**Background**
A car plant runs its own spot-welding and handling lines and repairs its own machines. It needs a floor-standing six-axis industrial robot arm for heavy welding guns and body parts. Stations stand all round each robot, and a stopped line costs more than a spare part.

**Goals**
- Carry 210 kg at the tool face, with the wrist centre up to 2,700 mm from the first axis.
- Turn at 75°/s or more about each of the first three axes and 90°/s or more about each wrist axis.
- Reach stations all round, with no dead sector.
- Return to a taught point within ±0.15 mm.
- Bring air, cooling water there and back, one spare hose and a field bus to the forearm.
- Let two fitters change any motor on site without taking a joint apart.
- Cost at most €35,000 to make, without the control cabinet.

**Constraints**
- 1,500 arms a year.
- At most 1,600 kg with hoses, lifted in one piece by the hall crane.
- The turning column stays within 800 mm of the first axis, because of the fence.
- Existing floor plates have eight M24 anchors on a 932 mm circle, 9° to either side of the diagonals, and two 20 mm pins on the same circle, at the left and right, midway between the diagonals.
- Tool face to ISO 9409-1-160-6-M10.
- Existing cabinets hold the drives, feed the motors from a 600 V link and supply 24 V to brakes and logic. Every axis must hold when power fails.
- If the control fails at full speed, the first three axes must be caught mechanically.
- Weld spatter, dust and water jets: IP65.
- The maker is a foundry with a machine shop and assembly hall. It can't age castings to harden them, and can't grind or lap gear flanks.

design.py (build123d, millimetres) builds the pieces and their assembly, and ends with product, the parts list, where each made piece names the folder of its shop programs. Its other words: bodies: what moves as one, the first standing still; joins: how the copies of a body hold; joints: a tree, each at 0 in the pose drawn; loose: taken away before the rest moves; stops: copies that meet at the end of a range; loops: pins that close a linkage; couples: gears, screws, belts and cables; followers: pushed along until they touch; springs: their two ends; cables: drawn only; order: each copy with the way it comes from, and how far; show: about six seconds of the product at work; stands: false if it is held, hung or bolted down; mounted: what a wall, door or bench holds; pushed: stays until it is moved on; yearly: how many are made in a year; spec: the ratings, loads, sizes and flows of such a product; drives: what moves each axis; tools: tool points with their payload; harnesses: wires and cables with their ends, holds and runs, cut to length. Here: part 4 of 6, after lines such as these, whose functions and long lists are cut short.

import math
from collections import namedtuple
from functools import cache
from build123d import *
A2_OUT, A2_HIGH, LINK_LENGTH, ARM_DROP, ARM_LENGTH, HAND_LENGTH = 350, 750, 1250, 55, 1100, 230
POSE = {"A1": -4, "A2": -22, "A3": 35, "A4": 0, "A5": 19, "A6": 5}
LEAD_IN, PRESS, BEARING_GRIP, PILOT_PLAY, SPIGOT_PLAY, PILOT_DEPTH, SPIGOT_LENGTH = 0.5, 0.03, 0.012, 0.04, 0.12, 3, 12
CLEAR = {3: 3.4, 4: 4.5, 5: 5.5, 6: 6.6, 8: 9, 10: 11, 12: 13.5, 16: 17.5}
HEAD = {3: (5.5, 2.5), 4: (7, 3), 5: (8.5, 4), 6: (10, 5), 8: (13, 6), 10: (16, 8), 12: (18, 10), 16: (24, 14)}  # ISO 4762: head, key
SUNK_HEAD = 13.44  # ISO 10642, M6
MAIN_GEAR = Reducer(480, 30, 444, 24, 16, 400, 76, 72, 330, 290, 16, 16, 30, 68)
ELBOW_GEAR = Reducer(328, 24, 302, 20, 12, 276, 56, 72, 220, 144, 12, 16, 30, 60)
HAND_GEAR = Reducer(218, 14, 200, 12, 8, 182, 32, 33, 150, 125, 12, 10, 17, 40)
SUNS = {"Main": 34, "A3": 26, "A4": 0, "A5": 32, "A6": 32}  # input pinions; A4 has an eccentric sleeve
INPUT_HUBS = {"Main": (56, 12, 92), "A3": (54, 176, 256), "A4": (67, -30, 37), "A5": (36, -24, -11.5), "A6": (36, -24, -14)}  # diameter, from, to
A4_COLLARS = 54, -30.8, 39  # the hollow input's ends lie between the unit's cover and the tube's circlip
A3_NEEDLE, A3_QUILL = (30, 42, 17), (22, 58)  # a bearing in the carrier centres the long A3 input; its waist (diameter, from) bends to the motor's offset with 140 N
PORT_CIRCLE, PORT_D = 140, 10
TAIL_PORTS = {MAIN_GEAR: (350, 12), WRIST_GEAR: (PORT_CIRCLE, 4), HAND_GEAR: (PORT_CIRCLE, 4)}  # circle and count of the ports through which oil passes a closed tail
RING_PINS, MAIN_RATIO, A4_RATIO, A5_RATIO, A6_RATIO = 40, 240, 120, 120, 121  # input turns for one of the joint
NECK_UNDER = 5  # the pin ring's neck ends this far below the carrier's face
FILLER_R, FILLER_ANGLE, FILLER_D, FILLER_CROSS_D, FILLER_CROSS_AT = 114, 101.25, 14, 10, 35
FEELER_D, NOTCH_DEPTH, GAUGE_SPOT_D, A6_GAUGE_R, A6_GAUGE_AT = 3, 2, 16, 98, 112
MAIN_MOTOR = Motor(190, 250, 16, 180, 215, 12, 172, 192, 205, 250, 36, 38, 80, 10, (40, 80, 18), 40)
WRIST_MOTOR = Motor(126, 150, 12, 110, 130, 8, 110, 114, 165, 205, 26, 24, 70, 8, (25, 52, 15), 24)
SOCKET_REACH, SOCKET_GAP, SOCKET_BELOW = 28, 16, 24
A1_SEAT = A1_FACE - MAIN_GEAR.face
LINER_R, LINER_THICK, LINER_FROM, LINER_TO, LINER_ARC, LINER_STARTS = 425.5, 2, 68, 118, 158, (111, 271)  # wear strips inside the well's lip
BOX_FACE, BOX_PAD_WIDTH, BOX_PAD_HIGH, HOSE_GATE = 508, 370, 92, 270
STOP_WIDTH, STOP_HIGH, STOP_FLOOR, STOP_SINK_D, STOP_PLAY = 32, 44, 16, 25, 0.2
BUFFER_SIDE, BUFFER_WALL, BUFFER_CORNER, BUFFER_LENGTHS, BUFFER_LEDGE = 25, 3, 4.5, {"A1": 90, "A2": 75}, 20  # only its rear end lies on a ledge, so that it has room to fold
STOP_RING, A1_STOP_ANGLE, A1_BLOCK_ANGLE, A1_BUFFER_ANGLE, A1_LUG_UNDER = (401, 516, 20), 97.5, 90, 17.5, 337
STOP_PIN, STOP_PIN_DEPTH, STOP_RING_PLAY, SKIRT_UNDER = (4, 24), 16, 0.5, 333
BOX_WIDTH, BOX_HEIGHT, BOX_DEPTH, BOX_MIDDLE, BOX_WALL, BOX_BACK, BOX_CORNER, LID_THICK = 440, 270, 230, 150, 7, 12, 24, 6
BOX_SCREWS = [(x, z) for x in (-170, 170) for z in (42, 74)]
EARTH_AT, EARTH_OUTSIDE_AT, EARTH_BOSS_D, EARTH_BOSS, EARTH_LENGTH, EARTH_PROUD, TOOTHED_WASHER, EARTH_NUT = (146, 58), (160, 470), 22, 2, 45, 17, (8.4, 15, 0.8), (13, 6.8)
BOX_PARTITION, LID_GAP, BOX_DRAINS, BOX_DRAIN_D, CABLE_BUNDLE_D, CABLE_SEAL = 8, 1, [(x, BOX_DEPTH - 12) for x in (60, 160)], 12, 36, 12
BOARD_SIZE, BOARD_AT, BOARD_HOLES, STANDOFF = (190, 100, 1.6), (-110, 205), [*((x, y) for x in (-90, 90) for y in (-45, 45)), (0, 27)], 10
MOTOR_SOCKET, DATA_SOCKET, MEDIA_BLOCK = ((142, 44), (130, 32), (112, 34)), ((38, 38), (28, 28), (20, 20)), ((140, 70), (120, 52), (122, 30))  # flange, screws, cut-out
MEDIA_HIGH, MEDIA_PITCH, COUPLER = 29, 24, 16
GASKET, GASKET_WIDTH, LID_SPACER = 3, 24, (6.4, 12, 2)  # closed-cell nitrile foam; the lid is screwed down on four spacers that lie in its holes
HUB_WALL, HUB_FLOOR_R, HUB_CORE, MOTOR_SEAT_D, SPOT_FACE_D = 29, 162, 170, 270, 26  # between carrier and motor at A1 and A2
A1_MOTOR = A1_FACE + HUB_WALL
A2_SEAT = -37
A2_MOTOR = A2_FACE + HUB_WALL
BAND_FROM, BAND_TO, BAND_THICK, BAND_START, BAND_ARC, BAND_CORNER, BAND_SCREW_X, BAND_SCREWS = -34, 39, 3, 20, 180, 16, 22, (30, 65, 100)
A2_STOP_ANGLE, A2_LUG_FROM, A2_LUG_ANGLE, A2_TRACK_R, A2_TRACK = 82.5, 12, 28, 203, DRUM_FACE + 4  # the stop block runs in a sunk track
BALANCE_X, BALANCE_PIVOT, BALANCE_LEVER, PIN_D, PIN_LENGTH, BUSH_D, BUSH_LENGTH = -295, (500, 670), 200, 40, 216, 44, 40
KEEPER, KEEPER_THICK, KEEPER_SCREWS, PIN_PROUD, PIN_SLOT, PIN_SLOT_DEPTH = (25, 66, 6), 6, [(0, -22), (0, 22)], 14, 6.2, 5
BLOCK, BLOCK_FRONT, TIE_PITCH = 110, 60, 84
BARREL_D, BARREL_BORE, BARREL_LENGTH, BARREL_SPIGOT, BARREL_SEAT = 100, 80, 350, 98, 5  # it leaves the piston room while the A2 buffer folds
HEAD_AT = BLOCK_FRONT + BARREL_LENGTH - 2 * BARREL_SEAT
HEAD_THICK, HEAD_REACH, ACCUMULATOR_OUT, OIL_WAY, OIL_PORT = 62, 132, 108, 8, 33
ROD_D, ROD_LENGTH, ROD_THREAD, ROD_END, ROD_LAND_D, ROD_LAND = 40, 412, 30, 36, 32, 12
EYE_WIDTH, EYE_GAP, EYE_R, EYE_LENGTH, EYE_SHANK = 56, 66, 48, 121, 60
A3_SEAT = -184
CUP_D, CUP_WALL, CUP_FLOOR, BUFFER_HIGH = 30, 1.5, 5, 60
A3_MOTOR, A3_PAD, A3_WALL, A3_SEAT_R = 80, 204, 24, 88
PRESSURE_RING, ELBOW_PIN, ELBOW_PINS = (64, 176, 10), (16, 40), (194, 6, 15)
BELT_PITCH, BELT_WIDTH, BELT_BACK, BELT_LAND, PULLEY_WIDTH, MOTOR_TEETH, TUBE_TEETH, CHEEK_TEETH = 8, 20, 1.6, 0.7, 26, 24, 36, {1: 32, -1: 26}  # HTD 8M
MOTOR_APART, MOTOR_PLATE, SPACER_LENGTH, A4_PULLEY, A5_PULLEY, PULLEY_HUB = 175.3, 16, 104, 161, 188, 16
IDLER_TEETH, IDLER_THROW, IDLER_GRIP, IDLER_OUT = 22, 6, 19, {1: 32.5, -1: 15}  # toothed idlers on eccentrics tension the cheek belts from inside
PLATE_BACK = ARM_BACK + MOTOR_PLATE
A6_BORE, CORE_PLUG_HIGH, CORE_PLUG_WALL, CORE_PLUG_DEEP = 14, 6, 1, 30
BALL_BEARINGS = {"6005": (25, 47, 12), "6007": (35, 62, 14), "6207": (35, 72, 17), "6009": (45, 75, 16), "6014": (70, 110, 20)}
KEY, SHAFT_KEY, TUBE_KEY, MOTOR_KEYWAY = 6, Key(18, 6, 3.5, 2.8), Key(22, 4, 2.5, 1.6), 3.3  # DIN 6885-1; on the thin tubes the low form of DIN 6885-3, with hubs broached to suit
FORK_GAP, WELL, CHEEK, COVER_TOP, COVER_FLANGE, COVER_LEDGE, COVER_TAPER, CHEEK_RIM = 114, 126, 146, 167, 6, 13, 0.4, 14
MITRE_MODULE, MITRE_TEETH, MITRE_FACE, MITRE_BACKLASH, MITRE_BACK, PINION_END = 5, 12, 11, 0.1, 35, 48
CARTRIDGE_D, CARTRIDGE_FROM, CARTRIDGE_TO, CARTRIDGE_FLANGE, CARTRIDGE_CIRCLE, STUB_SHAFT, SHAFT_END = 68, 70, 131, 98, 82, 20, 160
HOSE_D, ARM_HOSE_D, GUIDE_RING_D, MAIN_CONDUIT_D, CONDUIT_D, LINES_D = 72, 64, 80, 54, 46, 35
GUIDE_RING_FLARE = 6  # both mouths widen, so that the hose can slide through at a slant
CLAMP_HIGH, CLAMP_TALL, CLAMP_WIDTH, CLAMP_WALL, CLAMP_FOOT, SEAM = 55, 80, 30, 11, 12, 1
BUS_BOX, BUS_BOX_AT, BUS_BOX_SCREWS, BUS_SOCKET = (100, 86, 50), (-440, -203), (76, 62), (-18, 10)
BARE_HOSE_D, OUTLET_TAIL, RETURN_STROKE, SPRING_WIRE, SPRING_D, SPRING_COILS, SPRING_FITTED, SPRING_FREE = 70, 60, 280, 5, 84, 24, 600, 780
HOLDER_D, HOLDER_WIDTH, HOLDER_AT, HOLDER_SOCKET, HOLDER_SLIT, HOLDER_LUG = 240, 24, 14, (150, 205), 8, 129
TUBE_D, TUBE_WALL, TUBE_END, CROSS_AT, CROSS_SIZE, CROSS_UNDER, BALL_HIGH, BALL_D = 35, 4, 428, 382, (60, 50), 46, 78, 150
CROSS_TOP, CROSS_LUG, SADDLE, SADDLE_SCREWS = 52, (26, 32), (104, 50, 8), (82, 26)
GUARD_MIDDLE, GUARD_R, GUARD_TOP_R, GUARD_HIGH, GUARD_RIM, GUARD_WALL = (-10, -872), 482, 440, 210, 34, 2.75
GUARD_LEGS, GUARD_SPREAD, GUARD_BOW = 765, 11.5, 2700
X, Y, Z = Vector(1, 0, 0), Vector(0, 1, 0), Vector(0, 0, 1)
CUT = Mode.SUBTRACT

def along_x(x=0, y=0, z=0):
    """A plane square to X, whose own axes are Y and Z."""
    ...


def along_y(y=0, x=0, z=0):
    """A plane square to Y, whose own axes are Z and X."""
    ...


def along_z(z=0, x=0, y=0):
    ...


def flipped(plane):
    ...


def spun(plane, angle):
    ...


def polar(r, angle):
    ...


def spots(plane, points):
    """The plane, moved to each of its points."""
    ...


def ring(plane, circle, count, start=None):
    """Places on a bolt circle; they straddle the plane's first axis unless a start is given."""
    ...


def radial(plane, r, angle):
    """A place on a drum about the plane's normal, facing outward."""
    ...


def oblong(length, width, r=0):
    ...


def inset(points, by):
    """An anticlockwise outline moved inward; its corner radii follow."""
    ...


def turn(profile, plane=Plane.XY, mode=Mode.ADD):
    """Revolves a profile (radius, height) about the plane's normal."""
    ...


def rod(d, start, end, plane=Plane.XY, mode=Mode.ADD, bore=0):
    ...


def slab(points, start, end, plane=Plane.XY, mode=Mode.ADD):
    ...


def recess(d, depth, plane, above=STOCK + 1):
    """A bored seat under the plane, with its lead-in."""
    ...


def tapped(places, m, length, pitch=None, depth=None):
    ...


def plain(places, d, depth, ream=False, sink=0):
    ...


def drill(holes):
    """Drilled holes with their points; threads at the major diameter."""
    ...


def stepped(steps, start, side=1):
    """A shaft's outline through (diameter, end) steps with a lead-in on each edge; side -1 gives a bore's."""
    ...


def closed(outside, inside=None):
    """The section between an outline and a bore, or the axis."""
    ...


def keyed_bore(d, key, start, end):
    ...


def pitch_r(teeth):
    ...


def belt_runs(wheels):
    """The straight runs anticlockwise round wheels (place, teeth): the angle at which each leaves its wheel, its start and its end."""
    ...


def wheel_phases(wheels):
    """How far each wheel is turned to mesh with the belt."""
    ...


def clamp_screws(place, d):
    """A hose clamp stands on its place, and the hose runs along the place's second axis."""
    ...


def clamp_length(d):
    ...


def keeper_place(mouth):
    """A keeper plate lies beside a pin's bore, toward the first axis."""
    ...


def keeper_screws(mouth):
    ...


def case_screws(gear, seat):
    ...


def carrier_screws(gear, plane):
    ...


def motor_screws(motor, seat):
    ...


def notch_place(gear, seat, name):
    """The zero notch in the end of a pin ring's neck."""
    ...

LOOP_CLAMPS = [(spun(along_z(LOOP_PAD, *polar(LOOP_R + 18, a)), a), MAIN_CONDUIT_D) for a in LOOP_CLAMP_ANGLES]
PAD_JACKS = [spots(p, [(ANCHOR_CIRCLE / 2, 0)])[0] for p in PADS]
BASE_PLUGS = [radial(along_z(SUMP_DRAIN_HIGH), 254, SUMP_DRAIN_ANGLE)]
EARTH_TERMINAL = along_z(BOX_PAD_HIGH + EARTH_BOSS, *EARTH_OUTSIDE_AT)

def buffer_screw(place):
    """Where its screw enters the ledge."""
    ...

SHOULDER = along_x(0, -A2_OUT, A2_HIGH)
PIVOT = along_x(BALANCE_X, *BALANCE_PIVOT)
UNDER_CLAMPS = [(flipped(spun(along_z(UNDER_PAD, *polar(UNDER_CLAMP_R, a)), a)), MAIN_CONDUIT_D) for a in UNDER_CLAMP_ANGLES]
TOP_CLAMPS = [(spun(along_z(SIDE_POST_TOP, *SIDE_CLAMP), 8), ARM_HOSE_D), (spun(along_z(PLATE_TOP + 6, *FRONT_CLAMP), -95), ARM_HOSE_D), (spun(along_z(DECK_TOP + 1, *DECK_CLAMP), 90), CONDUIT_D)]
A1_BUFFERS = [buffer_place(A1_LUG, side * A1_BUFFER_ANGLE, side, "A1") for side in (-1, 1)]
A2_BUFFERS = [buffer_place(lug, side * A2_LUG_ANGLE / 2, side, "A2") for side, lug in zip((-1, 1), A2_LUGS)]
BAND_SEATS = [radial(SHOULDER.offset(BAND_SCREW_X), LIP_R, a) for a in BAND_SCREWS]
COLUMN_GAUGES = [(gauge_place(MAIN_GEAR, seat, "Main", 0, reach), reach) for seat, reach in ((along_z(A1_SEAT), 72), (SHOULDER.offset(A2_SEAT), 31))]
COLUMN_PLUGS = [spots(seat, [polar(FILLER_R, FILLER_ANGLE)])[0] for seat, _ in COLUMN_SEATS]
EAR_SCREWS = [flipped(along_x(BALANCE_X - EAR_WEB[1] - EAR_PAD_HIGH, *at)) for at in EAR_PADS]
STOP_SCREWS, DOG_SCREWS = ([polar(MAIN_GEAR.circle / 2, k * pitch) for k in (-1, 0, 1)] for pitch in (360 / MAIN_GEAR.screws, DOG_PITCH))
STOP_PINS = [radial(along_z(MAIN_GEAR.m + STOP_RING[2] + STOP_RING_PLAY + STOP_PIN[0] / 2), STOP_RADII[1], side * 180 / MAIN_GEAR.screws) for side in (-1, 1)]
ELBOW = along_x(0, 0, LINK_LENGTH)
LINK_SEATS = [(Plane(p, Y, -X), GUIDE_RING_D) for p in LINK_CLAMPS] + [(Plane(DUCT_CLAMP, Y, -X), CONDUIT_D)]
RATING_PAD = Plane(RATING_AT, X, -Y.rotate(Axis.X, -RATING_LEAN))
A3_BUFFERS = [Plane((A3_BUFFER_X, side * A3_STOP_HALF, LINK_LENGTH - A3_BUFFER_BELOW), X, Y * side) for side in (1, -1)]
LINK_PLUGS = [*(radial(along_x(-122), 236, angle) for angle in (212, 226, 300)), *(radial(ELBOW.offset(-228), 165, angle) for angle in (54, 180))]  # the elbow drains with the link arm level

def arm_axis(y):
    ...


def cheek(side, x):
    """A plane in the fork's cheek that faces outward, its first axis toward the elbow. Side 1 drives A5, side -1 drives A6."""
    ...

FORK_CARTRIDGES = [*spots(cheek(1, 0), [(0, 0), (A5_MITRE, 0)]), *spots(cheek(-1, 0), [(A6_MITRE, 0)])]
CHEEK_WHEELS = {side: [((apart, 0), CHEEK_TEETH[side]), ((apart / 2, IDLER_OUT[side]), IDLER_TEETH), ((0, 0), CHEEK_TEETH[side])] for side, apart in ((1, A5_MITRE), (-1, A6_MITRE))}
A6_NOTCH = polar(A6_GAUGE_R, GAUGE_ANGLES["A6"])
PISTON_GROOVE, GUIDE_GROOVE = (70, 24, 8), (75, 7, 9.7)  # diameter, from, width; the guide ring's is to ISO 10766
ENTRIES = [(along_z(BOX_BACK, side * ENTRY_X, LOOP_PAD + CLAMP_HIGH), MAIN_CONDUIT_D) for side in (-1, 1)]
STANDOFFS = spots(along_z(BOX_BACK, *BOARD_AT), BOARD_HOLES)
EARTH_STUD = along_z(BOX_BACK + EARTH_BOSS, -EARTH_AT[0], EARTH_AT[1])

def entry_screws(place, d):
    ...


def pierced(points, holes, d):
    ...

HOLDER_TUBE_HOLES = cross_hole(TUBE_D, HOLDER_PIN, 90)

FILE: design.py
def make_holder_tube():
    with BuildPart() as tube:
        rod(TUBE_D, HOLDER_SOCKET[0], TUBE_END, bore=TUBE_D - 2 * TUBE_WALL)
        drill(HOLDER_TUBE_HOLES)
    return tube.part


CROSS = [(-CROSS_UNDER, -CROSS_SIZE[1] / 2, 8), (CROSS_TOP, -CROSS_SIZE[1] / 2, 3), (CROSS_TOP, CROSS_SIZE[1] / 2, 3), (-CROSS_UNDER, CROSS_SIZE[1] / 2, 8)]
CROSS_NOTCH = [(-CROSS_UNDER - 12, -40), (-CROSS_LUG[0], -40), (-CROSS_LUG[0], 40), (-CROSS_UNDER - 12, 40)]
CROSS_SCREWS = [along_y(CROSS_SIZE[1] / 2, -31, z) for z in (-8, 8)]
CROSS_HOLES = [*plain(CROSS_SCREWS, CLEAR[8], CROSS_SIZE[1] / 2 + 3), *tapped([flipped(s.offset(-CROSS_SIZE[1])) for s in CROSS_SCREWS], 8, CROSS_SIZE[1] / 2, depth=CROSS_SIZE[1] / 2 + 2),
               *tapped([along_x(CROSS_TOP)], 16, 21)]
BALL_CLAMP_HOLES = tapped(spots(flipped(Plane.XY), oblong(*SADDLE_SCREWS)), 6, 14)


def make_cross_clamp():
    with BuildPart() as clamp:
        slab(CROSS, -CROSS_SIZE[0] / 2, CROSS_SIZE[0] / 2)
        recess(TUBE_D, CROSS_SIZE[0], along_z(CROSS_SIZE[0] / 2))
        for side in (1, -1):
            slab(CROSS_NOTCH, side * CROSS_LUG[1] / 2, side * CROSS_SIZE[0], mode=CUT)
        with Locations((-CROSS_UNDER, 0)):
            Box(2 * CROSS_UNDER, HOLDER_SLIT, CROSS_SIZE[0], mode=CUT)
        drill(CROSS_HOLES)
    return clamp.part


def make_saddle():
    with BuildPart() as saddle:
        extrude(pierced(oblong(*SADDLE[:2], 8), [(0, 0)], CLEAR[16]), SADDLE[2], dir=Z)
        drill(plain(spots(along_z(SADDLE[2]), oblong(*SADDLE_SCREWS)), CLEAR[6], SADDLE[2] + 1))
    return saddle.part


def guard_plan(r, back):
    """A horseshoe: a round bow, and two legs that spread in a slight curve."""
    (u, v), (cu, cv) = polar(r, -GUARD_SPREAD), polar(GUARD_BOW, 180 - GUARD_SPREAD)
    wide, end = cu + r + GUARD_BOW, cu + math.sqrt((r + GUARD_BOW) ** 2 - (back - cv) ** 2)
    return Face(Wire([Edge.make_three_point_arc((-u, v), (0, -r), (u, v)), Edge.make_three_point_arc((u, v), (wide, cv), (end, back)),
                      Edge.make_line((end, back), (-end, back)), Edge.make_three_point_arc((-end, back), (-wide, cv), (-u, v))]))

def guard_form(wall=0):
    """The guard's cone, as the solid inside its outer or inner face."""
    with BuildPart() as form:
        loft([guard_plan(GUARD_R - wall, GUARD_LEGS + 40), along_z(GUARD_HIGH - wall) * guard_plan(GUARD_TOP_R - 0.8 * wall, GUARD_LEGS + 15)], ruled=True)
        fillet(form.edges().group_by(Axis.Z)[-1].sort_by(Axis.Y)[:3], 18 - wall)
    return form.part


def make_well_guard():
    with BuildPart() as guard:
        add(guard_form())
        add(guard_form(GUARD_WALL), mode=CUT)
        extrude(guard_plan(GUARD_TOP_R - GUARD_RIM, GUARD_LEGS + 30), GUARD_HIGH, dir=Z, mode=CUT)
        split(bisect_by=along_y(GUARD_LEGS), keep=Keep.BOTTOM)
    return guard.part


# ---------------------------------------------------------------- bought reducers and motors

Stack = namedtuple("Stack", "gears plate discs flange race pins pin_r crank crank_d")


def stack(gear):
    """Heights and radii inside a reducer: spur gears, end plate, two discs and the output flange."""
    whole, r, wall = gear.tail + gear.face, gear.carrier / 2, (gear.spigot - gear.carrier) / 2
    z = [round(share * whole) - gear.tail for share in (0.06, 0.125, 0.14, 0.28, 0.425, 0.57)]
    race = round(r + 0.52 * wall)
    return Stack(z[:2], z[2:4], ((z[3] + 0.2, z[4] - 0.4), (z[4] + 0.4, z[5] - 0.2)), z[5], race, round(r + 0.3 * wall), round(r / 16) / 2, round(0.54 * race), 2 * round(0.09 * r))


def carrier_posts(gear, more=0):
    near, far = gear.bore / 2 + 14 - more, 0.4 * gear.carrier + more
    post = [(near, -0.06 * gear.carrier - more, 4), (far, -0.12 * gear.carrier - more, 6), (far, 0.12 * gear.carrier + more, 6), (near, 0.06 * gear.carrier + more, 4)]
    return [(post, spun(Plane.XY, 60 + 120 * k)) for k in range(3)]


def make_pin_ring(name, gear, mouth):
    s, r, tail_r, neck = stack(gear), gear.spigot / 2 - PILOT_PLAY / 2, 0.48 * gear.spigot, gear.face - NECK_UNDER
    with BuildPart() as case:
        turn([(s.race, s.gears[0] - 1), (mouth / 2, s.gears[0] - 1), (mouth / 2, -gear.tail), (tail_r, -gear.tail),
              (tail_r, -SPIGOT_LENGTH), (r - 1, -SPIGOT_LENGTH), (r, 1 - SPIGOT_LENGTH), (r, -8), (r - 2.4, -8), (r - 2.4, -4), (r, -4), (r, 0),
              (gear.flange / 2, 0), (gear.flange / 2, gear.thick), (r, gear.thick), (r, neck), (s.race, neck), (s.race, s.flange), (s.pins, s.flange), (s.pins, s.plate[1]), (s.race, s.plate[1])])
        with BuildSketch(along_z(s.plate[1] + 1)):
            with PolarLocations(s.pins, RING_PINS, 180 / RING_PINS):
                Circle(s.pin_r)
        extrude(amount=s.flange - s.plate[1] - 2)
        drill(plain(case_screws(gear, along_z(gear.thick)), CLEAR[gear.m], gear.thick + 1))
        for port in ring(Plane.XY, *TAIL_PORTS[gear]) if gear in TAIL_PORTS else ():
            rod(PORT_D, -gear.tail, s.gears[0], port, CUT)
        if gear is HAND_GEAR:
            rod(FEELER_D + 2, 0, gear.thick, along_z(0, *A6_NOTCH), CUT)
        else:
            notch = notch_place(gear, Plane.XY, name)
            slab([(0, -NOTCH_DEPTH), (3 * NOTCH_DEPTH, NOTCH_DEPTH), (-3 * NOTCH_DEPTH, NOTCH_DEPTH)], -FEELER_D, 10, Plane(notch.origin, notch.y_dir, notch.x_dir), CUT)
    return case.part


def make_carrier(gear):
    s = stack(gear)
    with BuildPart() as carrier:
        rod(gear.carrier - PILOT_PLAY, *s.plate, bore=gear.bore)
        turn(closed(stepped([(gear.carrier - PILOT_PLAY, gear.face)], s.flange), stepped([(gear.bore, gear.face)], s.flange, -1)))
        if gear is MAIN_GEAR:
            turn(closed(*(stepped([(d, gear.face + PILOT_DEPTH)], gear.face - 1, side) for d, side in ((MAIN_MOTOR.pilot - PILOT_PLAY, 1), (HUB_CORE - 16, -1)))))
            rod(FILLER_D, FILLER_CROSS_AT - FILLER_D / 2, gear.face, along_z(0, *polar(FILLER_R, FILLER_ANGLE)), CUT)
            rod(FILLER_CROSS_D, 0, gear.carrier, radial(along_z(FILLER_CROSS_AT), 0, FILLER_ANGLE), CUT)
        if gear is ELBOW_GEAR:
            rod(gear.bore + 1, *s.plate, bore=A3_NEEDLE[1])
            for place in ring(along_z(gear.face), *ELBOW_PINS):
                rod(ELBOW_PIN[0], -ELBOW_PIN[1] / 2, 0, place, CUT)
        for post, place in carrier_posts(gear):
            slab(post, s.plate[1], s.flange, place)
        for place in ring(Plane.XY, 2 * s.crank, 3, 0):
            rod(s.crank_d, s.plate[0], s.flange + 5, place, CUT)
        for place in carrier_screws(gear, along_z(gear.face)):
            rod(gear.out_m, -gear.out_depth, 0, place, CUT)
    return carrier.part


def make_lobed_disc(gear):
    s, lobes = stack(gear), RING_PINS - 1
    tip, half = s.pins - s.pin_r - 0.2, 180 / lobes
    middle, root = tip - 0.4 * s.pin_r, tip - 0.8 * s.pin_r
    rim = Wire([Edge.make_three_point_arc(polar(middle, (k - 0.5) * half), polar(root if k % 2 else tip, k * half), polar(middle, (k + 0.5) * half)) for k in range(2 * lobes)])
    thick = min(b - a for a, b in s.discs)
    with BuildPart() as disc:
        extrude(Face(rim), thick, dir=Z)
        rod(gear.bore + 1, 0, thick, mode=CUT)
        for post, place in carrier_posts(gear, 2):
            slab(post, 0, thick, place, CUT)
        for place in ring(Plane.XY, 2 * s.crank, 3, 0):
            rod(1.6 * s.crank_d, 0, thick, place, CUT)
    return disc.part


def make_crank(gear, sun):
    """With its spur gear; without a sun it is the plain roller of a single-stage reducer."""
    s = stack(gear)
    with BuildPart() as crank:
        rod(s.crank_d, s.gears[0] if sun else s.plate[0], s.flange + 5)
        for side, span in zip((1, -1), s.discs):
            rod(1.6 * s.crank_d - 3, *span, along_z(0, side * 1.5 * bool(sun)))
        if sun:
            rod(2 * s.crank - sun - 0.4, *s.gears)
    return crank.part


def hub_screw(name):
    """Where the set screw of a main axis' input gear enters, opposite the key."""
    hub, _, end = INPUT_HUBS[name]
    return radial(along_z(end - 30), hub / 2, 180)


def make_input_gear(name, gear, shaft, key, tip=None):
    hub, start, end = INPUT_HUBS[name]
    on_motor = shaft == MAIN_MOTOR.shaft
    with BuildPart() as pinion:
        rod(hub, start, end)
        if name == "A3":
            (near, far), r, (waist, neck) = stack(gear).gears, A3_NEEDLE[0] / 2, A3_QUILL
            turn([(0, near), (SUNS[name] / 2, near), (SUNS[name] / 2, far + 0.5), (r, far + 3), (r, neck - 4), (waist / 2, neck, 4), (waist / 2, start, 6), (hub / 2, start), (hub / 2, start + 1), (0, start + 1)])
        elif SUNS[name]:
            rod(SUNS[name], tip or stack(gear).gears[0], start)
        else:
            rod(*A4_COLLARS, bore=shaft + 2)
        keyed_bore(shaft, key, start + 6 if on_motor else -gear.tail - 20, end + 3)
        if on_motor:
            rod(6, -hub / 2, 1, hub_screw(name), CUT)
    return pinion.part


def make_ring(bore, outside, width):
    with BuildPart() as part:
        rod(outside, 0, width, bore=bore)
    return part.part


def make_needle_bearing(bore, outside, width):
    return make_ring(bore + 0.04, outside + BEARING_GRIP, width)


def make_shaft_seal(bore, outside, width):
    return make_ring(bore - 0.6, outside + 0.2, width)


def make_o_ring(bore, cord):
    with BuildPart() as part:
        Torus((bore + cord) / 2, cord / 2)
    return part.part


def octagon(across, diagonal):
    a, b = across / 2, diagonal / math.sqrt(2) - across / 2
    return [(u, v, 4) for u, v in ((a, -b), (a, b), (b, a), (-b, a), (-a, b), (-a, -b), (-b, -a), (b, -a))]


def motor_sockets(motor):
    """The mouths of the power and the resolver socket."""
    return [along_x(motor.body / 2 + SOCKET_REACH, side * (motor.plug + SOCKET_GAP) / 2, motor.length - SOCKET_BELOW) for side in (-1, 1)]


def make_motor_case(motor):
    bore, seat, width = motor.bearing
    with BuildPart() as case:
        slab(oblong(motor.square, motor.square), 0, motor.thick)
        rod(motor.corner, 0, motor.thick, mode=Mode.INTERSECT)
        rod(motor.pilot - PILOT_PLAY, -4, 0)
        slab(octagon(motor.body - 3, motor.waist - 3), motor.thick, motor.stack)
        for start, end in ((motor.thick, 44), (46, motor.stack - 32), (motor.stack - 30, motor.stack + 4)):
            slab(octagon(motor.body, motor.waist), start, end)
        turn([(0, motor.stack), (motor.body / 2 - 6, motor.stack), (motor.body / 2 - 8, motor.length, 8), (motor.cap / 2, motor.length), (motor.cap / 2, motor.length + 0.6 * motor.cap, 3), (0, motor.length + 0.6 * motor.cap)])
        slab(oblong(2 * motor.plug + SOCKET_GAP + 4, 44, 6), 20, motor.body / 2 + 10, along_x(0, 0, motor.length - SOCKET_BELOW))
        for mouth, d in zip(motor_sockets(motor), (motor.plug, 23)):
            rod(d, 10 - SOCKET_REACH, 0, mouth)
            rod(d - 5, -1, 0, mouth, CUT)
        turn([(0, -4), (bore / 2 + 0.2, -4), (bore / 2 + 0.2, 2), (seat / 2, 2), (seat / 2, 22), (motor.body / 2 - 10, 22), (motor.body / 2 - 10, motor.stack - 2), (seat / 2, motor.stack - 2),
              (seat / 2, motor.length - 5), (0, motor.length - 5)], mode=CUT)
        drill(plain(motor_screws(motor, along_z(motor.thick)), CLEAR[motor.m], motor.thick + 1))
    return case.part


def make_motor_rotor(motor):
    bore, _, width = motor.bearing
    with BuildPart() as rotor:
        turn(closed(stepped([(motor.shaft - 0.02, -4), (bore - 0.04, width + 2.1), (bore + 6, 40), (motor.body / 2, motor.stack - 50), (bore + 6, motor.stack - 0.1), (bore - 0.04, motor.length - 7)], -motor.shaft_length)))
        slab(oblong(motor.shaft_length - 12, motor.key - 0.02, motor.key / 2 - 0.1), motor.shaft / 2 - 4, motor.shaft / 2 + 3, Plane((0, 0, -motor.shaft_length / 2 - 2), Z, X))
    return rotor.part


def make_stator(motor):
    r, bore, end = motor.body / 2 - 10, motor.body / 4 + 1, motor.stack - 50
    with BuildPart() as stator:
        turn([(bore, 40), (bore + 4, 40), (bore + 4, 26, 4), (r - 4, 26, 4), (r - 4, 40), (r, 40), (r, end), (r - 4, end), (r - 4, end + 14, 4), (bore + 4, end + 14, 4), (bore + 4, end), (bore, end)])
    return stator.part


def make_brake(motor):
    """Magnet body, armature and friction disc."""
    r, bore, z = motor.body / 2 - 10, motor.bearing[0] / 2 + 3.1, motor.stack - 2
    with BuildPart() as brake:
        turn([(bore, z - 30), (r - 8, z - 30), (r - 8, z - 25), (r - 14, z - 25), (r - 14, z - 22), (r - 4, z - 22), (r - 4, z - 17), (r, z - 17), (r, z), (bore + 4, z), (bore + 4, z - 20), (bore, z - 20)])
    return brake.part


# ---------------------------------------------------------------- other bought parts

def pulley_screw(teeth, hub):
    """Where the set screw enters, opposite the key."""
    return radial(along_z(PULLEY_WIDTH + 8 if hub else PULLEY_WIDTH / 2), 22 if hub else pitch_r(teeth), 180)


def toothed_rim(teeth, start, end):
    r = pitch_r(teeth) - BELT_LAND
    rod(2 * r, start, end)
    add([place * Solid.make_cylinder(2.8, end - start) for place in ring(along_z(start), 2 * r - 1.6, teeth, 0)], mode=CUT)


def make_pulley(teeth, bore, key, hub=0):
    """HTD 8M. Those with a hub, on the motors, have no flanges."""
    with BuildPart() as pulley:
        toothed_rim(teeth, 2.5, PULLEY_WIDTH - 2.5)
        for start in () if hub else (1, PULLEY_WIDTH - 2.5):
            rod(2 * pitch_r(teeth) + 4, start, start + 1.5)
        rod(44 if hub else bore + 11, 0, PULLEY_WIDTH + hub)
        keyed_bore(bore, key, 0, PULLEY_WIDTH + hub)
        if bore != STUB_SHAFT:
            screw = pulley_screw(teeth, hub)
            rod(6, screw.origin.X, 1, screw, CUT)
    return pulley.part


def belt_loop(wheels, out=0):
    """A belt's pitch line, or a line so far outside it."""
    runs = [(angle, start + polar(out, angle), end + polar(out, angle)) for angle, start, end in belt_runs(wheels)]
    edges = []
    for (_, start, end), (_, onward, _) in zip(runs, runs[1:] + runs[:1]):
        edges += [Edge.make_line(start, end), Edge.make_tangent_arc(end, end - start, onward)]
    return Wire(edges)


def make_belt(wheels):
    """HTD 8M, with a tooth at the far side of the first wheel."""
    line, (middle, first) = belt_loop(wheels), wheels[0]
    teeth, start = round(line.length / BELT_PITCH), line.param_at_point(Vector(middle) + X * pitch_r(first))
    inside = []
    for k in range(teeth):
        for along, depth in ((-2.6, 0), (-1.3, 3.2), (1.3, 3.2), (2.6, 0)):
            u = (start + (k + along / BELT_PITCH) / teeth) % 1
            inside.append(line.position_at(u) + Z.cross(line.tangent_at(u)) * (BELT_LAND + depth))
    with BuildPart() as belt:
        extrude(Face(belt_loop(wheels, BELT_BACK), [Wire.make_polygon(inside)]), BELT_WIDTH, dir=Z)
    return belt.part


def make_screw(m, length):
    head, key = HEAD[m]
    with BuildPart() as screw:
        turn([(0, -length), (m / 2 - 0.5, -length), (m / 2, 0.5 - length), (m / 2, 0), (head / 2, 0), (head / 2, 0.9 * m), (head / 2 - 0.1 * m, m), (0, m)])
        with BuildSketch(along_z(m)):
            RegularPolygon(key / 2, 6, major_radius=False)
        extrude(amount=-0.55 * m, mode=CUT)
    return screw.part


def make_countersunk_screw(m, length):
    with BuildPart() as screw:
        turn([(0, -length), (m / 2 - 0.5, -length), (m / 2, 0.5 - length), (m / 2, (m - SUNK_HEAD) / 2), (SUNK_HEAD / 2, 0), (0, 0)])
        with BuildSketch():
            RegularPolygon(m / 3, 6, major_radius=False)
        extrude(amount=-0.4 * m, mode=CUT)
    return screw.part


def make_set_screw(m, length):
    with BuildPart() as screw:
        rod(m, -length, 0)
        with BuildSketch():
            RegularPolygon(m / 4, 6, major_radius=False)
        extrude(amount=-m / 2, mode=CUT)
    return screw.part


def hexagon(across, start, end):
    slab([polar(across / math.sqrt(3), 60 * k) for k in range(6)], start, end)


def make_hexagon_part(across, high, m, shank=0, tapped_depth=0):
    """A bolt, nut or standoff."""
    with BuildPart() as part:
        hexagon(across, 0, high)
        if shank:
            rod(m, -shank, 0)
        if tapped_depth:
            rod(m, high - tapped_depth, high, mode=CUT)
    return part.part


def make_stud(m, length):
    with BuildPart() as stud:
        rod(m, -length, 0)
    return stud.part


def make_key(size):
    with BuildPart() as key:
        slab(oblong(size.length, KEY, KEY / 2), 0, size.high)
    return key.part


def make_dowel(d, length):
    with BuildPart() as dowel:
        turn(closed(stepped([(d + BEARING_GRIP, length)], 0)))
    return dowel.part


def make_grease_nipple():
    with BuildPart() as nipple:
        hexagon(9, 0, 3)
        turn([(0, -5.5), (4, -5.5), (4, 3), (2.4, 5), (2.4, 6.5), (3.25, 7.5), (3.25, 8.5), (2, 10.5), (0, 10.5)])
        rod(2, -5.5, 9, mode=CUT)
    return nipple.part


def make_circlip(d, thick, back, lug):
    """DIN 471, by the widths of its back and its lugs."""
    r = d / 2
    with BuildPart() as clip:
        with BuildSketch():
            with Locations((0.2 * back, 0)):
                Circle(r + 0.8 * back)
            with Locations(*((-r - 0.38 * lug, side * 0.95 * lug) for side in (-1, 1))):
                RectangleRounded(1.1 * lug, lug, 1)
                Circle(lug / 4, mode=CUT)
            Circle(r, mode=CUT)
            with Locations((-r, 0)):
                Rectangle(3 * lug, 0.9 * lug, mode=CUT)
        extrude(amount=thick)
    return clip.part


def make_piston_guide_ring():
    d, _, width = GUIDE_GROOVE
    with BuildPart() as guide:
        rod(BARREL_BORE - 0.06, 0, width - 0.2, bore=d)
        slab([(0, -1.5), (d, -1.5), (d, 1.5), (0, 1.5)], 0, width, mode=CUT)
    return guide.part


def make_spring_pin(d, length):
    with BuildPart() as pin:
        turn(closed(stepped([(d + PRESS, length)], 0), [(0.3 * d, 0), (0.3 * d, length)]))
        slab([(0, -d / 20), (d, -d / 20), (d, d / 20), (0, d / 20)], 0, length, mode=CUT)
    return pin.part


def make_belt_tensioner():
    foot = CARTRIDGE_TO - WELL
    with BuildPart() as tensioner:
        rod(32, 0, foot + PULLEY_WIDTH)
        toothed_rim(IDLER_TEETH, foot + 2, foot + PULLEY_WIDTH - 2)
        for d, start in ((CLEAR[8], 0), (HEAD[8][0] + 1, IDLER_GRIP)):
            rod(d, start, foot + PULLEY_WIDTH, along_z(0, IDLER_THROW), CUT)
    return tensioner.part


def make_eye_bolt():
    with BuildPart() as bolt:
        turn([(0, -17), (5, -17), (5, 0), (12.5, 0), (12.5, 3.6), (2.8, 8), (0, 8)])
        with Locations(Plane.XZ.shift_origin((0, 0, 22.5))):
            Torus(17.5, 5)
    return bolt.part


def make_bus_box():
    """A die-cast box with its lid; the socket stands on its back."""
    length, width, depth = BUS_BOX
    with BuildPart() as box:
        for start, end in ((-depth, 10 - depth), (11 - depth, 0)):
            slab(oblong(length, width, 8), start, end)
        slab(oblong(length - 2, width - 2, 7), -depth, 0)
        rod(12, 0, 14, along_z(0, *BUS_SOCKET), bore=9)
        for place in spots(along_z(), oblong(*BUS_BOX_SCREWS)):
            rod(5, -10, 0, place, CUT)
    return box.part


def make_buffer(d, high, m, stud):
    with BuildPart() as buffer:
        turn([(0, -stud), (m / 2, -stud), (m / 2, 0), (d / 2, 0), (d / 2, high, 2), (0, high)])
    return buffer.part


def make_accumulator():
    with BuildPart() as shell:
        turn([(4, -15), (9, -15), (9, 0), (20, 0), (20, 22), (54, 40, 40), (54, 176, 40), (15, 190), (15, 204, 2), (0, 204), (0, 186), (48, 171, 36), (48, 44, 36), (4, 26)])
        rod(110, 105, 111, bore=100)
    return shell.part


def make_pressure_gauge():
    with BuildPart() as gauge:
        rod(12, -10, 0)
        hexagon(17, 0, 16)
        rod(50, -13, 13, along_x(0, 0, 38))
        rod(44, -13, -11, along_x(0, 0, 38), CUT)
    return gauge.part


def clamp_body(d, high, bore):
    """The foot and the latched ring that all hose clamps share."""
    r = d / 2 + CLAMP_WALL
    slab(oblong(clamp_length(d), CLAMP_WIDTH, 8), 0, CLAMP_FOOT)
    slab([(0, -0.8 * r), (high, -0.8 * r), (high, 0.8 * r), (0, 0.8 * r)], 2 - CLAMP_WIDTH / 2, CLAMP_WIDTH / 2 - 2, along_y())
    turn([(0, -CLAMP_WIDTH / 2), (r, -CLAMP_WIDTH / 2, 4), (r, CLAMP_WIDTH / 2, 4), (0, CLAMP_WIDTH / 2)], along_y(0, 0, high))
    slab([(high, -12), (high + r + 4, -12, 3), (high + r + 4, 12, 3), (high, 12)], -9, 9, along_y())
    slab(oblong(14, 18, 2), -6, 3, radial(along_y(0, 0, high), r, -55))
    for side in (-1, 1):
        slab(oblong(CLAMP_WIDTH + 2, SEAM), -SEAM, 1, radial(along_y(0, 0, high), r, side * 85), CUT)
    rod(bore, -CLAMP_WIDTH, CLAMP_WIDTH, along_y(0, 0, high), CUT)
    drill(plain(clamp_screws(along_z(CLAMP_FOOT), d), CLEAR[8], CLAMP_FOOT + 1))


def make_clamp(d, high):
    with BuildPart() as clamp:
        clamp_body(d, high, d)
    return clamp.part


def make_guide_ring():
    r, half = GUIDE_RING_D / 2, CLAMP_WIDTH / 2
    with BuildPart() as guide:
        clamp_body(GUIDE_RING_D, CLAMP_TALL, GUIDE_RING_D)
        for side in (-1, 1):
            turn([(0, side), (r, side), (r + GUIDE_RING_FLARE, side * half), (0, side * half)], along_y(0, 0, CLAMP_TALL), CUT)
    return guide.part


def make_trumpet(high, tail, grips=False):
    r = HOSE_D / 2 + 2
    with BuildPart() as trumpet:
        clamp_body(HOSE_D, high, BARE_HOSE_D if grips else 2 * r)
        turn([(r, tail), (r + 7, tail), (r + 7, -20, 10), (r + 20, -34, 8), (r + 20, -58, 2), (r + 14, -58), (r, -32, 30)], along_y(0, 0, high))
        for y in (-54, -45):
            turn([(r + 18, y), (r + 22.5, y, 1), (r + 22.5, y + 4, 1), (r + 18, y + 4)], along_y(0, 0, high))
        slab(oblong(16, 20, 3), -1, 6, radial(along_y(-47.5, 0, high), r + 19, 60))
    return trumpet.part


def make_tube_plug():
    """Three barbed ribs grip the tube."""
    r = TUBE_D / 2 - TUBE_WALL + 0.05
    ribs = [corner for z in (-15, -10, -5) for corner in ((r - 1, z), (r, z + 1), (r, z + 4), (r - 1, z + 4))]
    with BuildPart() as plug:
        turn([(0, 0), (r - 7, 0), (r - 7, -15), *ribs, (r - 1, 0), (TUBE_D / 2, 0), (TUBE_D / 2, 3, 2), (0, 3)])
    return plug.part


def make_sealing_cap():
    r, wall, high = 21.2, 0.9, 7
    with BuildPart() as cap:
        turn([(r - wall, 0), (r - LEAD_IN, 0), (r, 1), (r, high), (0, high), (0, high - wall), (r - wall, high - wall)])
    return cap.part


def make_core_plug():
    r, wall = (A6_BORE + 4 * PRESS) / 2, CORE_PLUG_WALL
    with BuildPart() as plug:
        turn([(r - wall, 0), (r, 0), (r, CORE_PLUG_HIGH, 2 * wall), (0, CORE_PLUG_HIGH), (0, CORE_PLUG_HIGH - wall), (r - wall, CORE_PLUG_HIGH - wall, wall)])
    return plug.part


def make_ball_clamp():
    """Its two halves have a toggle latch on one side and a hinge on the other."""
    middle = along_y(0, 0, BALL_HIGH)
    with BuildPart() as clamp:
        turn([(0, -24), (BALL_D / 2, -24, 14), (BALL_D / 2, 24, 14), (0, 24)], middle)
        slab([(0, -49), (BALL_HIGH - 20, -66), (BALL_HIGH - 20, 66), (0, 49)], -20, 20, along_y())
        for side in (-1, 1):
            slab(oblong(50, SEAM), -2 * SEAM, 1, radial(middle, BALL_D / 2, side * 90), CUT)
        slab(oblong(18, 44, 3), -6, 5, radial(middle, BALL_D / 2, -90))
        rod(14, -9, 9, along_y(0, BALL_D / 2 + 2, BALL_HIGH))
        rod(16, -SADDLE[2] - 18, 0)
        rod(104, -30, 30, middle, CUT)
        drill(BALL_CLAMP_HOLES)
    return clamp.part


def make_end_sleeve():
    """It takes the hose's end, and its star insert parts the lines."""
    with BuildPart() as sleeve:
        turn([(HOSE_D / 2 + 6, -120), (49, -120, 3), (46, -70, 40), (52, -30), (52, 40), (48, 74, 6), (38, 74), (38, 66), (0, 66), (0, 30), (HOSE_D / 2, 30), (HOSE_D / 2, -70)])
        drill(plain(ring(along_z(66), 48, 6), 20, 24) + plain([along_z(66)], 16, 24))
    return sleeve.part


def make_entry_fitting(d):
    with BuildPart() as fitting:
        slab(oblong(d + 18, d + 18, 7), 0, 5)
        rod(d + 11.5, -BOX_BACK - 14, 0)
        rod(d, -40, 10, mode=CUT)
        drill(plain(entry_screws(along_z(5), d), CLEAR[5], 6))
    return fitting.part


def make_panel_socket(sizes, high):
    flange, screws, opening = sizes
    body = oblong(opening[0] - 1, opening[1] - 1, 9)
    with BuildPart() as socket:
        slab(oblong(*flange, 4), 0, 4)
        slab(body, -LID_THICK - 6, 0)
        slab(inset(body, -3), 0, high)
        slab(body, high - 12, high, mode=CUT)
        drill(plain(spots(along_z(4), oblong(*screws)), CLEAR[4], 5))
    return socket.part


def media_ports(plane):
    return spots(plane, [(MEDIA_PITCH * k, 0) for k in range(-2, 3)])


def make_media_block():
    """Its couplers close by themselves."""
    with BuildPart() as block:
        slab(oblong(*MEDIA_BLOCK[0], 6), 0, MEDIA_HIGH)
        for port in media_ports(along_z(MEDIA_HIGH)):
            rod(19, 0, COUPLER, port)
        drill(plain(spots(along_z(MEDIA_HIGH), oblong(*MEDIA_BLOCK[1])), CLEAR[6], MEDIA_HIGH + 1))
    return block.part


def make_main_bearing(gear):
    s = stack(gear)
    return make_ring(gear.carrier + 0.04, 2 * s.race, s.plate[1] - s.plate[0])


def make_lip_seal(gear):
    return make_ring(gear.carrier, 2 * stack(gear).race, 8)


def ring_split(size):
    bore, outside, _ = BALL_BEARINGS[size]
    return round(bore + 0.32 * (outside - bore))


def make_inner_ring(size):
    return make_ring(BALL_BEARINGS[size][0] - BEARING_GRIP, ring_split(size), BALL_BEARINGS[size][2])


def make_outer_ring(size):
    return make_ring(ring_split(size) + 0.1, *BALL_BEARINGS[size][1:])


# ---------------------------------------------------------------- places and order of assembly

FRAME = {"base": Location(), "stop ring": Rot(0, 0, A1_STOP_ANGLE), "guard": Pos(*GUARD_MIDDLE), "column": Rot(0, 0, POSE["A1"])}
FRAME["link arm"] = FRAME["column"] * Pos(0, -A2_OUT, A2_HIGH) * Rot(POSE["A2"], 0, 0)
FRAME["forearm"] = FRAME["collar"] = FRAME["link arm"] * Pos(0, 0, LINK_LENGTH) * Rot(POSE["A3"], 0, 0)
FRAME["fork"] = FRAME["forearm"] * Pos(0, -ARM_LENGTH, -ARM_DROP) * Rot(0, -POSE["A4"], 0)
FRAME["hand"] = FRAME["fork"] * Rot(POSE["A5"], 0, 0)
FRAME["flange"] = FRAME["hand"] * Rot(0, -POSE["A6"], 0)


def balance_line(a2):
    """From the counterbalance's pivot to its pin on the link arm."""
    return SHOULDER.offset(BALANCE_X).from_local_coords(polar(BALANCE_LEVER, a2)) - PIVOT.origin


EYE_AT = balance_line(POSE["A2"]).length
PISTON_AT = EYE_AT - EYE_LENGTH - ROD_LENGTH
FRAME["cylinder"] = FRAME["piston"] = FRAME["column"] * Plane(PIVOT.origin, X, balance_line(POSE["A2"])).location
A4_MOTOR, A5_MOTOR = spots(arm_axis(PLATE_BACK), [(MOTOR_APART, 0), (-MOTOR_APART, 0)])
MOTORS = {"A1": (MAIN_MOTOR, "column", spun(along_z(A1_MOTOR), 90)), "A2": (MAIN_MOTOR, "column", SHOULDER.offset(A2_MOTOR)), "A3": (MAIN_MOTOR, "forearm", along_x(A3_MOTOR)),
          "A4": (WRIST_MOTOR, "forearm", spun(A4_MOTOR, 90)), "A5": (WRIST_MOTOR, "forearm", spun(A5_MOTOR, 90)), "A6": (WRIST_MOTOR, "forearm", spun(arm_axis(PLATE_BACK + SPACER_LENGTH), 90))}
A6_PHASE = (wheel_phases(CHEEK_WHEELS[-1])[2] + POSE["A5"]) % (360 / CHEEK_TEETH[-1])
SPINDLES = {**{f"{axis} rotor": MOTORS[axis][1:] for axis in ("A1", "A2", "A3", "A4", "A5")}, "A4 tube": ("forearm", arm_axis(-ARM_LENGTH)),
            "A5 tube": ("fork", spun(along_y(), -90)), "A5 cross shaft": ("fork", FORK_CARTRIDGES[1]), "A5 input": ("fork", spun(FORK_CARTRIDGES[0], wheel_phases(CHEEK_WHEELS[1])[2])),
            "A6 rotor": ("fork", spun(along_y(), 90)), "A6 cross shaft": ("fork", FORK_CARTRIDGES[2]), "A6 idler": ("hand", spun(cheek(-1, 0), A6_PHASE)), "A6 input": ("hand", spun(Plane((0, 0, 0), -X, -Y), 180 / MITRE_TEETH - A6_PHASE))}
FRAME.update({name: FRAME[body] for name, (body, _) in SPINDLES.items()})
PLACES, BODIES, JOINS, NAMED = {}, {body: [] for body in FRAME}, [], {}


def point(body, p):
    return [round(v, 3) for v in (FRAME[body] * Pos(p)).position]


def heading(body, way):
    return [round(v, 6) for v in (FRAME[body] * Pos(way)).position - FRAME[body].position]


def put(piece, body, *planes, way=None, travel=60, frame=None):
    """Places copies of a piece, and gives the step that brings them in: against their own axis, unless a way is given."""
    step = {"put": [], "from": heading(frame or body, way or planes[0].z_dir), "travel": travel}
    for plane in planes:
        PLACES.setdefault(piece, []).append(FRAME[frame or body] * plane.location)
        step["put"].append(f"{piece}-{len(PLACES[piece])}")
    BODIES[body] += step["put"]
    return step


def last(piece):
    return f"{piece}-{len(PLACES[piece])}"


def joined(step, how, other):
    JOINS.extend([copy, other, how] for copy in step["put"])
    return step


def together(*steps):
    return {**steps[0], "put": [copy for step in steps for copy in step["put"]]}


def led(step, body, *moves):
    return {"put": step["put"], "path": [heading(body, move) for move in moves]}


def group(name, steps, body, *moves):
    """What is built aside, and its way out from its place."""
    return [{"group": name, "steps": steps}, led({"put": ["@" + name]}, body, *moves)]


def screws(m, length, body, places, travel=0):
    return put(f"Screw M{m}x{length}", body, *places, travel=travel or length + 2)


def opened(step):
    return {"put": step["put"], "in_place": "opened"}


def ball_bearing(size, plane, outer, inner, travel=80):
    """Outer and inner are each a body and the copy that the ring is pressed on."""
    width = BALL_BEARINGS[size][2]
    return together(*(joined(put(f"Bearing {size} {which}", body, plane, travel=travel + width), "press", copy) for which, (body, copy) in (("outer", outer), ("inner", inner))))


def reducer(name, gear, seat, ring_on, carrier_on, carrier_seat=None, pinion=None):
    """The whole unit goes onto the member that takes its pin ring. All run in oil."""
    s, inner = stack(gear), carrier_seat or seat
    return [together(put(f"{name} pin ring", ring_on, seat, travel=1100 if name == "A4" else 140),
                     put(f"{name} main bearing", ring_on, seat.offset(s.plate[0]), seat.offset(s.flange)),
                     put(f"{name} lip seal", ring_on, seat.offset(gear.face - 13)), put(f"{name} O-ring", ring_on, seat.offset(-6)),
                     put(f"{name} carrier", carrier_on, inner), put(f"{name} lobed disc", carrier_on, *(inner.offset(z) for z, _ in s.discs)),
                     put(f"{name} crank", carrier_on, *ring(inner, 2 * s.crank, 3, 0)), *([put(f"{name} input gear", *pinion)] if pinion else []))]


def input_seal(name, gear, body, seat):
    return joined(put(f"{name} input seal", body, seat.offset(gear.face - 28)), "press", last(f"{name} carrier"))


def main_screws(body, heads, *stop_angles):
    """A main reducer's circle of screws; three longer ones also hold each stop block."""
    blocks = [spun(heads, angle) for angle in stop_angles]
    through = [p for block in blocks for p in spots(block, STOP_SCREWS)]
    return [screws(16, 55, body, [p for p in case_screws(MAIN_GEAR, heads) if all((p.origin - q.origin).length > 1 for q in through)]),
            put("Stop block", body, *blocks), screws(16, 70, body, [p.offset(STOP_FLOOR) for p in through], 100)]


def stop_buffers(piece, places):
    return [put(piece, "column", *places, way=places[0].x_dir), screws(6, 12, "column", [buffer_screw(place).offset(BUFFER_WALL) for place in places], 70)]


WASHERS = {5: (5.3, 15, 1.2), 8: (8.4, 15, 1.6), 10: (10.5, 20, 2), 16: (17, 30, 3)}  # ISO 7089; M5 is ISO 7093, M8 ISO 7092


def washered(m, length, body, places):
    return [put(f"Washer M{m}", body, *places, travel=10), screws(m, length, body, [p.offset(WASHERS[m][2]) for p in places])]


def motor_unit(axis):
    motor, body, seat = MOTORS[axis]
    name = "Main motor" if motor is MAIN_MOTOR else "Wrist motor"
    step = together(put(f"{name} case", body, seat, travel=120), put(f"{name} stator", body, seat), put(f"{name} brake", body, seat), put(f"{name} bearing", body, seat.offset(2), seat.offset(motor.stack)),
                    put(f"{name} resolver", body, seat.offset(motor.length - 22)), put(f"{name} rotor", f"{axis} rotor", seat, frame=body))
    NAMED[axis] = [last(f"{name} case"), last(f"{name} rotor")]
    return step


def motor_fixed(axis, length):
    motor, body, seat = MOTORS[axis]
    return [screws(motor.m, length, body, [place]) for place in motor_screws(motor, seat.offset(motor.thick))]


def main_drive(axis, name, gear_seat):
    """The input gear goes on the motor's shaft, and both go into the reducer."""
    _, body, seat = MOTORS[axis]
    screw = within(gear_seat, hub_screw(name)).offset(8 - (INPUT_HUBS[name][0] - MAIN_MOTOR.shaft) / 2)
    steps = [motor_unit(axis), put(f"{name} input gear", f"{axis} rotor", gear_seat, way=-seat.z_dir, travel=90), put("Set screw M6", f"{axis} rotor", screw)]
    reach = (seat.origin - gear_seat.origin).length + 300
    return [*group(f"{axis} motor", steps, body, seat.z_dir * reach, *([Y * 500] if axis == "A1" else [])), *motor_fixed(axis, 35)]


def clamped(name, body, place, d, piece=None, high=CLAMP_HIGH, length=25, way=None):
    piece = piece or {ARM_HOSE_D: "Hose clamp", MAIN_CONDUIT_D: "Main conduit clamp", CONDUIT_D: "Conduit clamp", LINES_D: "Line clamp"}[d]
    steps = [put(piece, body, place, way=way, travel=100 if way else 20), screws(8, length, body, clamp_screws(place.offset(CLAMP_FOOT), d))]
    NAMED[name] = {"by": last(piece), "at": point(body, place.offset(high).origin), "along": heading(body, place.y_dir)}
    return steps


def plugs(body, places):
    return [put("Oil plug", body, place.offset(-1), travel=20) for place in places]


def gauge(body, place):
    return put("Gauge cartridge", body, place, travel=15)


BOX = Plane((0, BOX_FACE, 0), -X, Y)

LIDS = {-1: BOX.offset(BOX_DEPTH + LID_SPACER[2]), 1: BOX.offset(BOX_DEPTH)}


def within(parent, plane):
    return Plane(parent.location * plane.location)


EARTH_LUG = TOOTHED_WASHER[2] + EARTH_NUT[1]


def earth_terminal(seat):
    """The lower nut locks the stud on its seat, and a lug goes under the upper one."""
    return [put("Earth stud", "base", seat.offset(EARTH_PROUD)),
            *(put(piece, "base", seat.offset(level + z), travel=25) for level in (0, EARTH_LUG) for piece, z in (("Toothed washer", 0), ("Nut M8", TOOTHED_WASHER[2])))]


def base_steps():
    box, heads = [put("Connection box", "base", BOX)], along_z(A1_SEAT + MAIN_GEAR.thick)
    for (place, d), name in zip(ENTRIES, ("entry right", "entry left")):
        box += [put("Conduit fitting", "base", within(BOX, place)), screws(5, 16, "base", entry_screws(within(BOX, place.offset(5)), d))]
        NAMED[name] = {"by": last("Conduit fitting"), "at": point("base", within(BOX, place.offset(-10)).origin), "along": [0, 1, 0]}
    box += [joined(put("Cable seal", "base", within(BOX, ENTRIES[0][0].offset(5 - CABLE_SEAL))), "press", "Conduit fitting-1"),
            put("Standoff", "base", *(within(BOX, s) for s in STANDOFFS)), put("Resolver board", "base", within(BOX, along_z(BOX_BACK + STANDOFF, *BOARD_AT)), travel=240),
            screws(3, 6, "base", [within(BOX, s.offset(STANDOFF + BOARD_SIZE[2])) for s in STANDOFFS])]
    dog, blocks = heads.offset(MAIN_GEAR.m + STOP_RING[2]), (A1_STOP_ANGLE - A1_BLOCK_ANGLE, A1_STOP_ANGLE + A1_BLOCK_ANGLE)
    return [put("Base", "base", along_z()), put("Washer M16", "base", *PAD_JACKS), put("Blanking screw", "base", *(p.offset(3) for p in PAD_JACKS)), *plugs("base", BASE_PLUGS),
            joined(put("Well liner", "base", *(spun(along_z(), start) for start in LINER_STARTS)), "glue", "Base-1"),
            *clamped("well right", "base", *LOOP_CLAMPS[0]), *clamped("well left", "base", *LOOP_CLAMPS[1]), *earth_terminal(EARTH_TERMINAL),
            *group("box", box, "base", Y * 100), screws(8, 25, "base", spots(BOX.offset(BOX_BACK), BOX_SCREWS)), *earth_terminal(within(BOX, EARTH_STUD)),
            *reducer("Main", MAIN_GEAR, along_z(A1_SEAT), "base", "column"), input_seal("Main", MAIN_GEAR, "column", along_z(A1_SEAT)), *main_screws("base", heads, *blocks),
            put("Stop ring", "stop ring", heads.offset(MAIN_GEAR.m)),
            *(joined(put("Pin 4x24", "base", within(spun(heads, angle), pin.offset(-STOP_PIN_DEPTH)), travel=40), "press", f"Stop block-{k}") for k, angle in enumerate(blocks, 1) for pin in STOP_PINS),
            put("A1 dog", "stop ring", dog), screws(16, 35, "stop ring", spots(dog.offset(STOP_FLOOR), DOG_SCREWS), 80)]


def column_steps():
    column = [put("Column", "column", along_z()), *clamped("under right", "column", *UNDER_CLAMPS[0]), *clamped("under left", "column", *UNDER_CLAMPS[1]), *stop_buffers("A1 buffer", A1_BUFFERS)]
    return [*group("column", column, "column", Z * 200), *(led(screws(16, 55, "column", [p]), "column", Z * 70, Z * A1_MOTOR - p.origin, Z * 700) for p in carrier_screws(MAIN_GEAR, along_z(A1_MOTOR))),
            *main_drive("A1", "Main", spun(along_z(A1_SEAT), 90)),
            *(step for name, clamp in zip(("side", "front", "deck"), TOP_CLAMPS) for step in clamped(name, "column", *clamp)),
            *stop_buffers("A2 buffer", A2_BUFFERS), led(*plugs("column", COLUMN_PLUGS[:1]), "column", Z * 185, Y * 150, Z * 600), *plugs("column", COLUMN_PLUGS[1:]),
            *(gauge("column", place) for place, _ in COLUMN_GAUGES),
            put("Washer M16", "column", *EAR_SCREWS), put("Blanking screw", "column", *(place.offset(WASHERS[16][2]) for place in EAR_SCREWS))]


def link_steps():
    body = "link arm"
    elbow = [*reducer("A3", ELBOW_GEAR, ELBOW.offset(A3_SEAT), body, "forearm", along_x(A3_SEAT)),  # on the bench, where an anvil bears on the carrier through the open tail
             joined(put("A3 input bearing", "forearm", along_x(A3_SEAT + stack(ELBOW_GEAR).plate[1] - A3_NEEDLE[2]), travel=130), "press", "A3 carrier-1"), input_seal("A3", ELBOW_GEAR, "forearm", along_x(A3_SEAT))]
    link = [put("Link arm", body, along_z()), joined(put("Rating plate", body, RATING_PAD), "glue", "Link arm-1"), *plugs(body, LINK_PLUGS),
            *(step for place in A3_BUFFERS for step in (put("A3 buffer", body, place), screws(10, 20, body, [place.offset(CUP_FLOOR)], 80))),
            *reducer("Main", MAIN_GEAR, along_x(A2_SEAT), body, "column", SHOULDER.offset(A2_SEAT)), input_seal("Main", MAIN_GEAR, "column", SHOULDER.offset(A2_SEAT)),
            *main_screws(body, along_x(A2_SEAT + MAIN_GEAR.thick), A2_STOP_ANGLE),
            *group("A3 reducer", elbow, body, X * 140), screws(12, 45, body, case_screws(ELBOW_GEAR, ELBOW.offset(A3_SEAT + ELBOW_GEAR.thick))),
            *clamped("link low", body, *LINK_SEATS[0], "Guide ring", CLAMP_TALL), *clamped("link high", body, *LINK_SEATS[1], "Guide ring", CLAMP_TALL),
            *clamped("duct", body, *LINK_SEATS[2])]
    band = spun(SHOULDER, BAND_START)
    return [*group("link arm", link, body, -X * 300), screws(16, 55, "column", carrier_screws(MAIN_GEAR, SHOULDER.offset(A2_MOTOR))), *main_drive("A2", "Main", SHOULDER.offset(A2_SEAT)),
            put("Shoulder band", "column", band, way=band.y_dir, travel=300), *(screws(6, 10, "column", [seat.offset(BAND_THICK)]) for seat in BAND_SEATS)]


TIE_LENGTH = HEAD_AT + HEAD_THICK - BLOCK_FRONT + 35


def kept_pin(piece, body, mouth):
    return [put(piece, body, flipped(mouth.offset(PIN_PROUD)), way=-X, travel=230), put("Keeper plate", body, keeper_place(mouth), way=mouth.x_dir, travel=12),
            screws(8, 20, body, keeper_screws(mouth.offset(KEEPER_THICK)))]
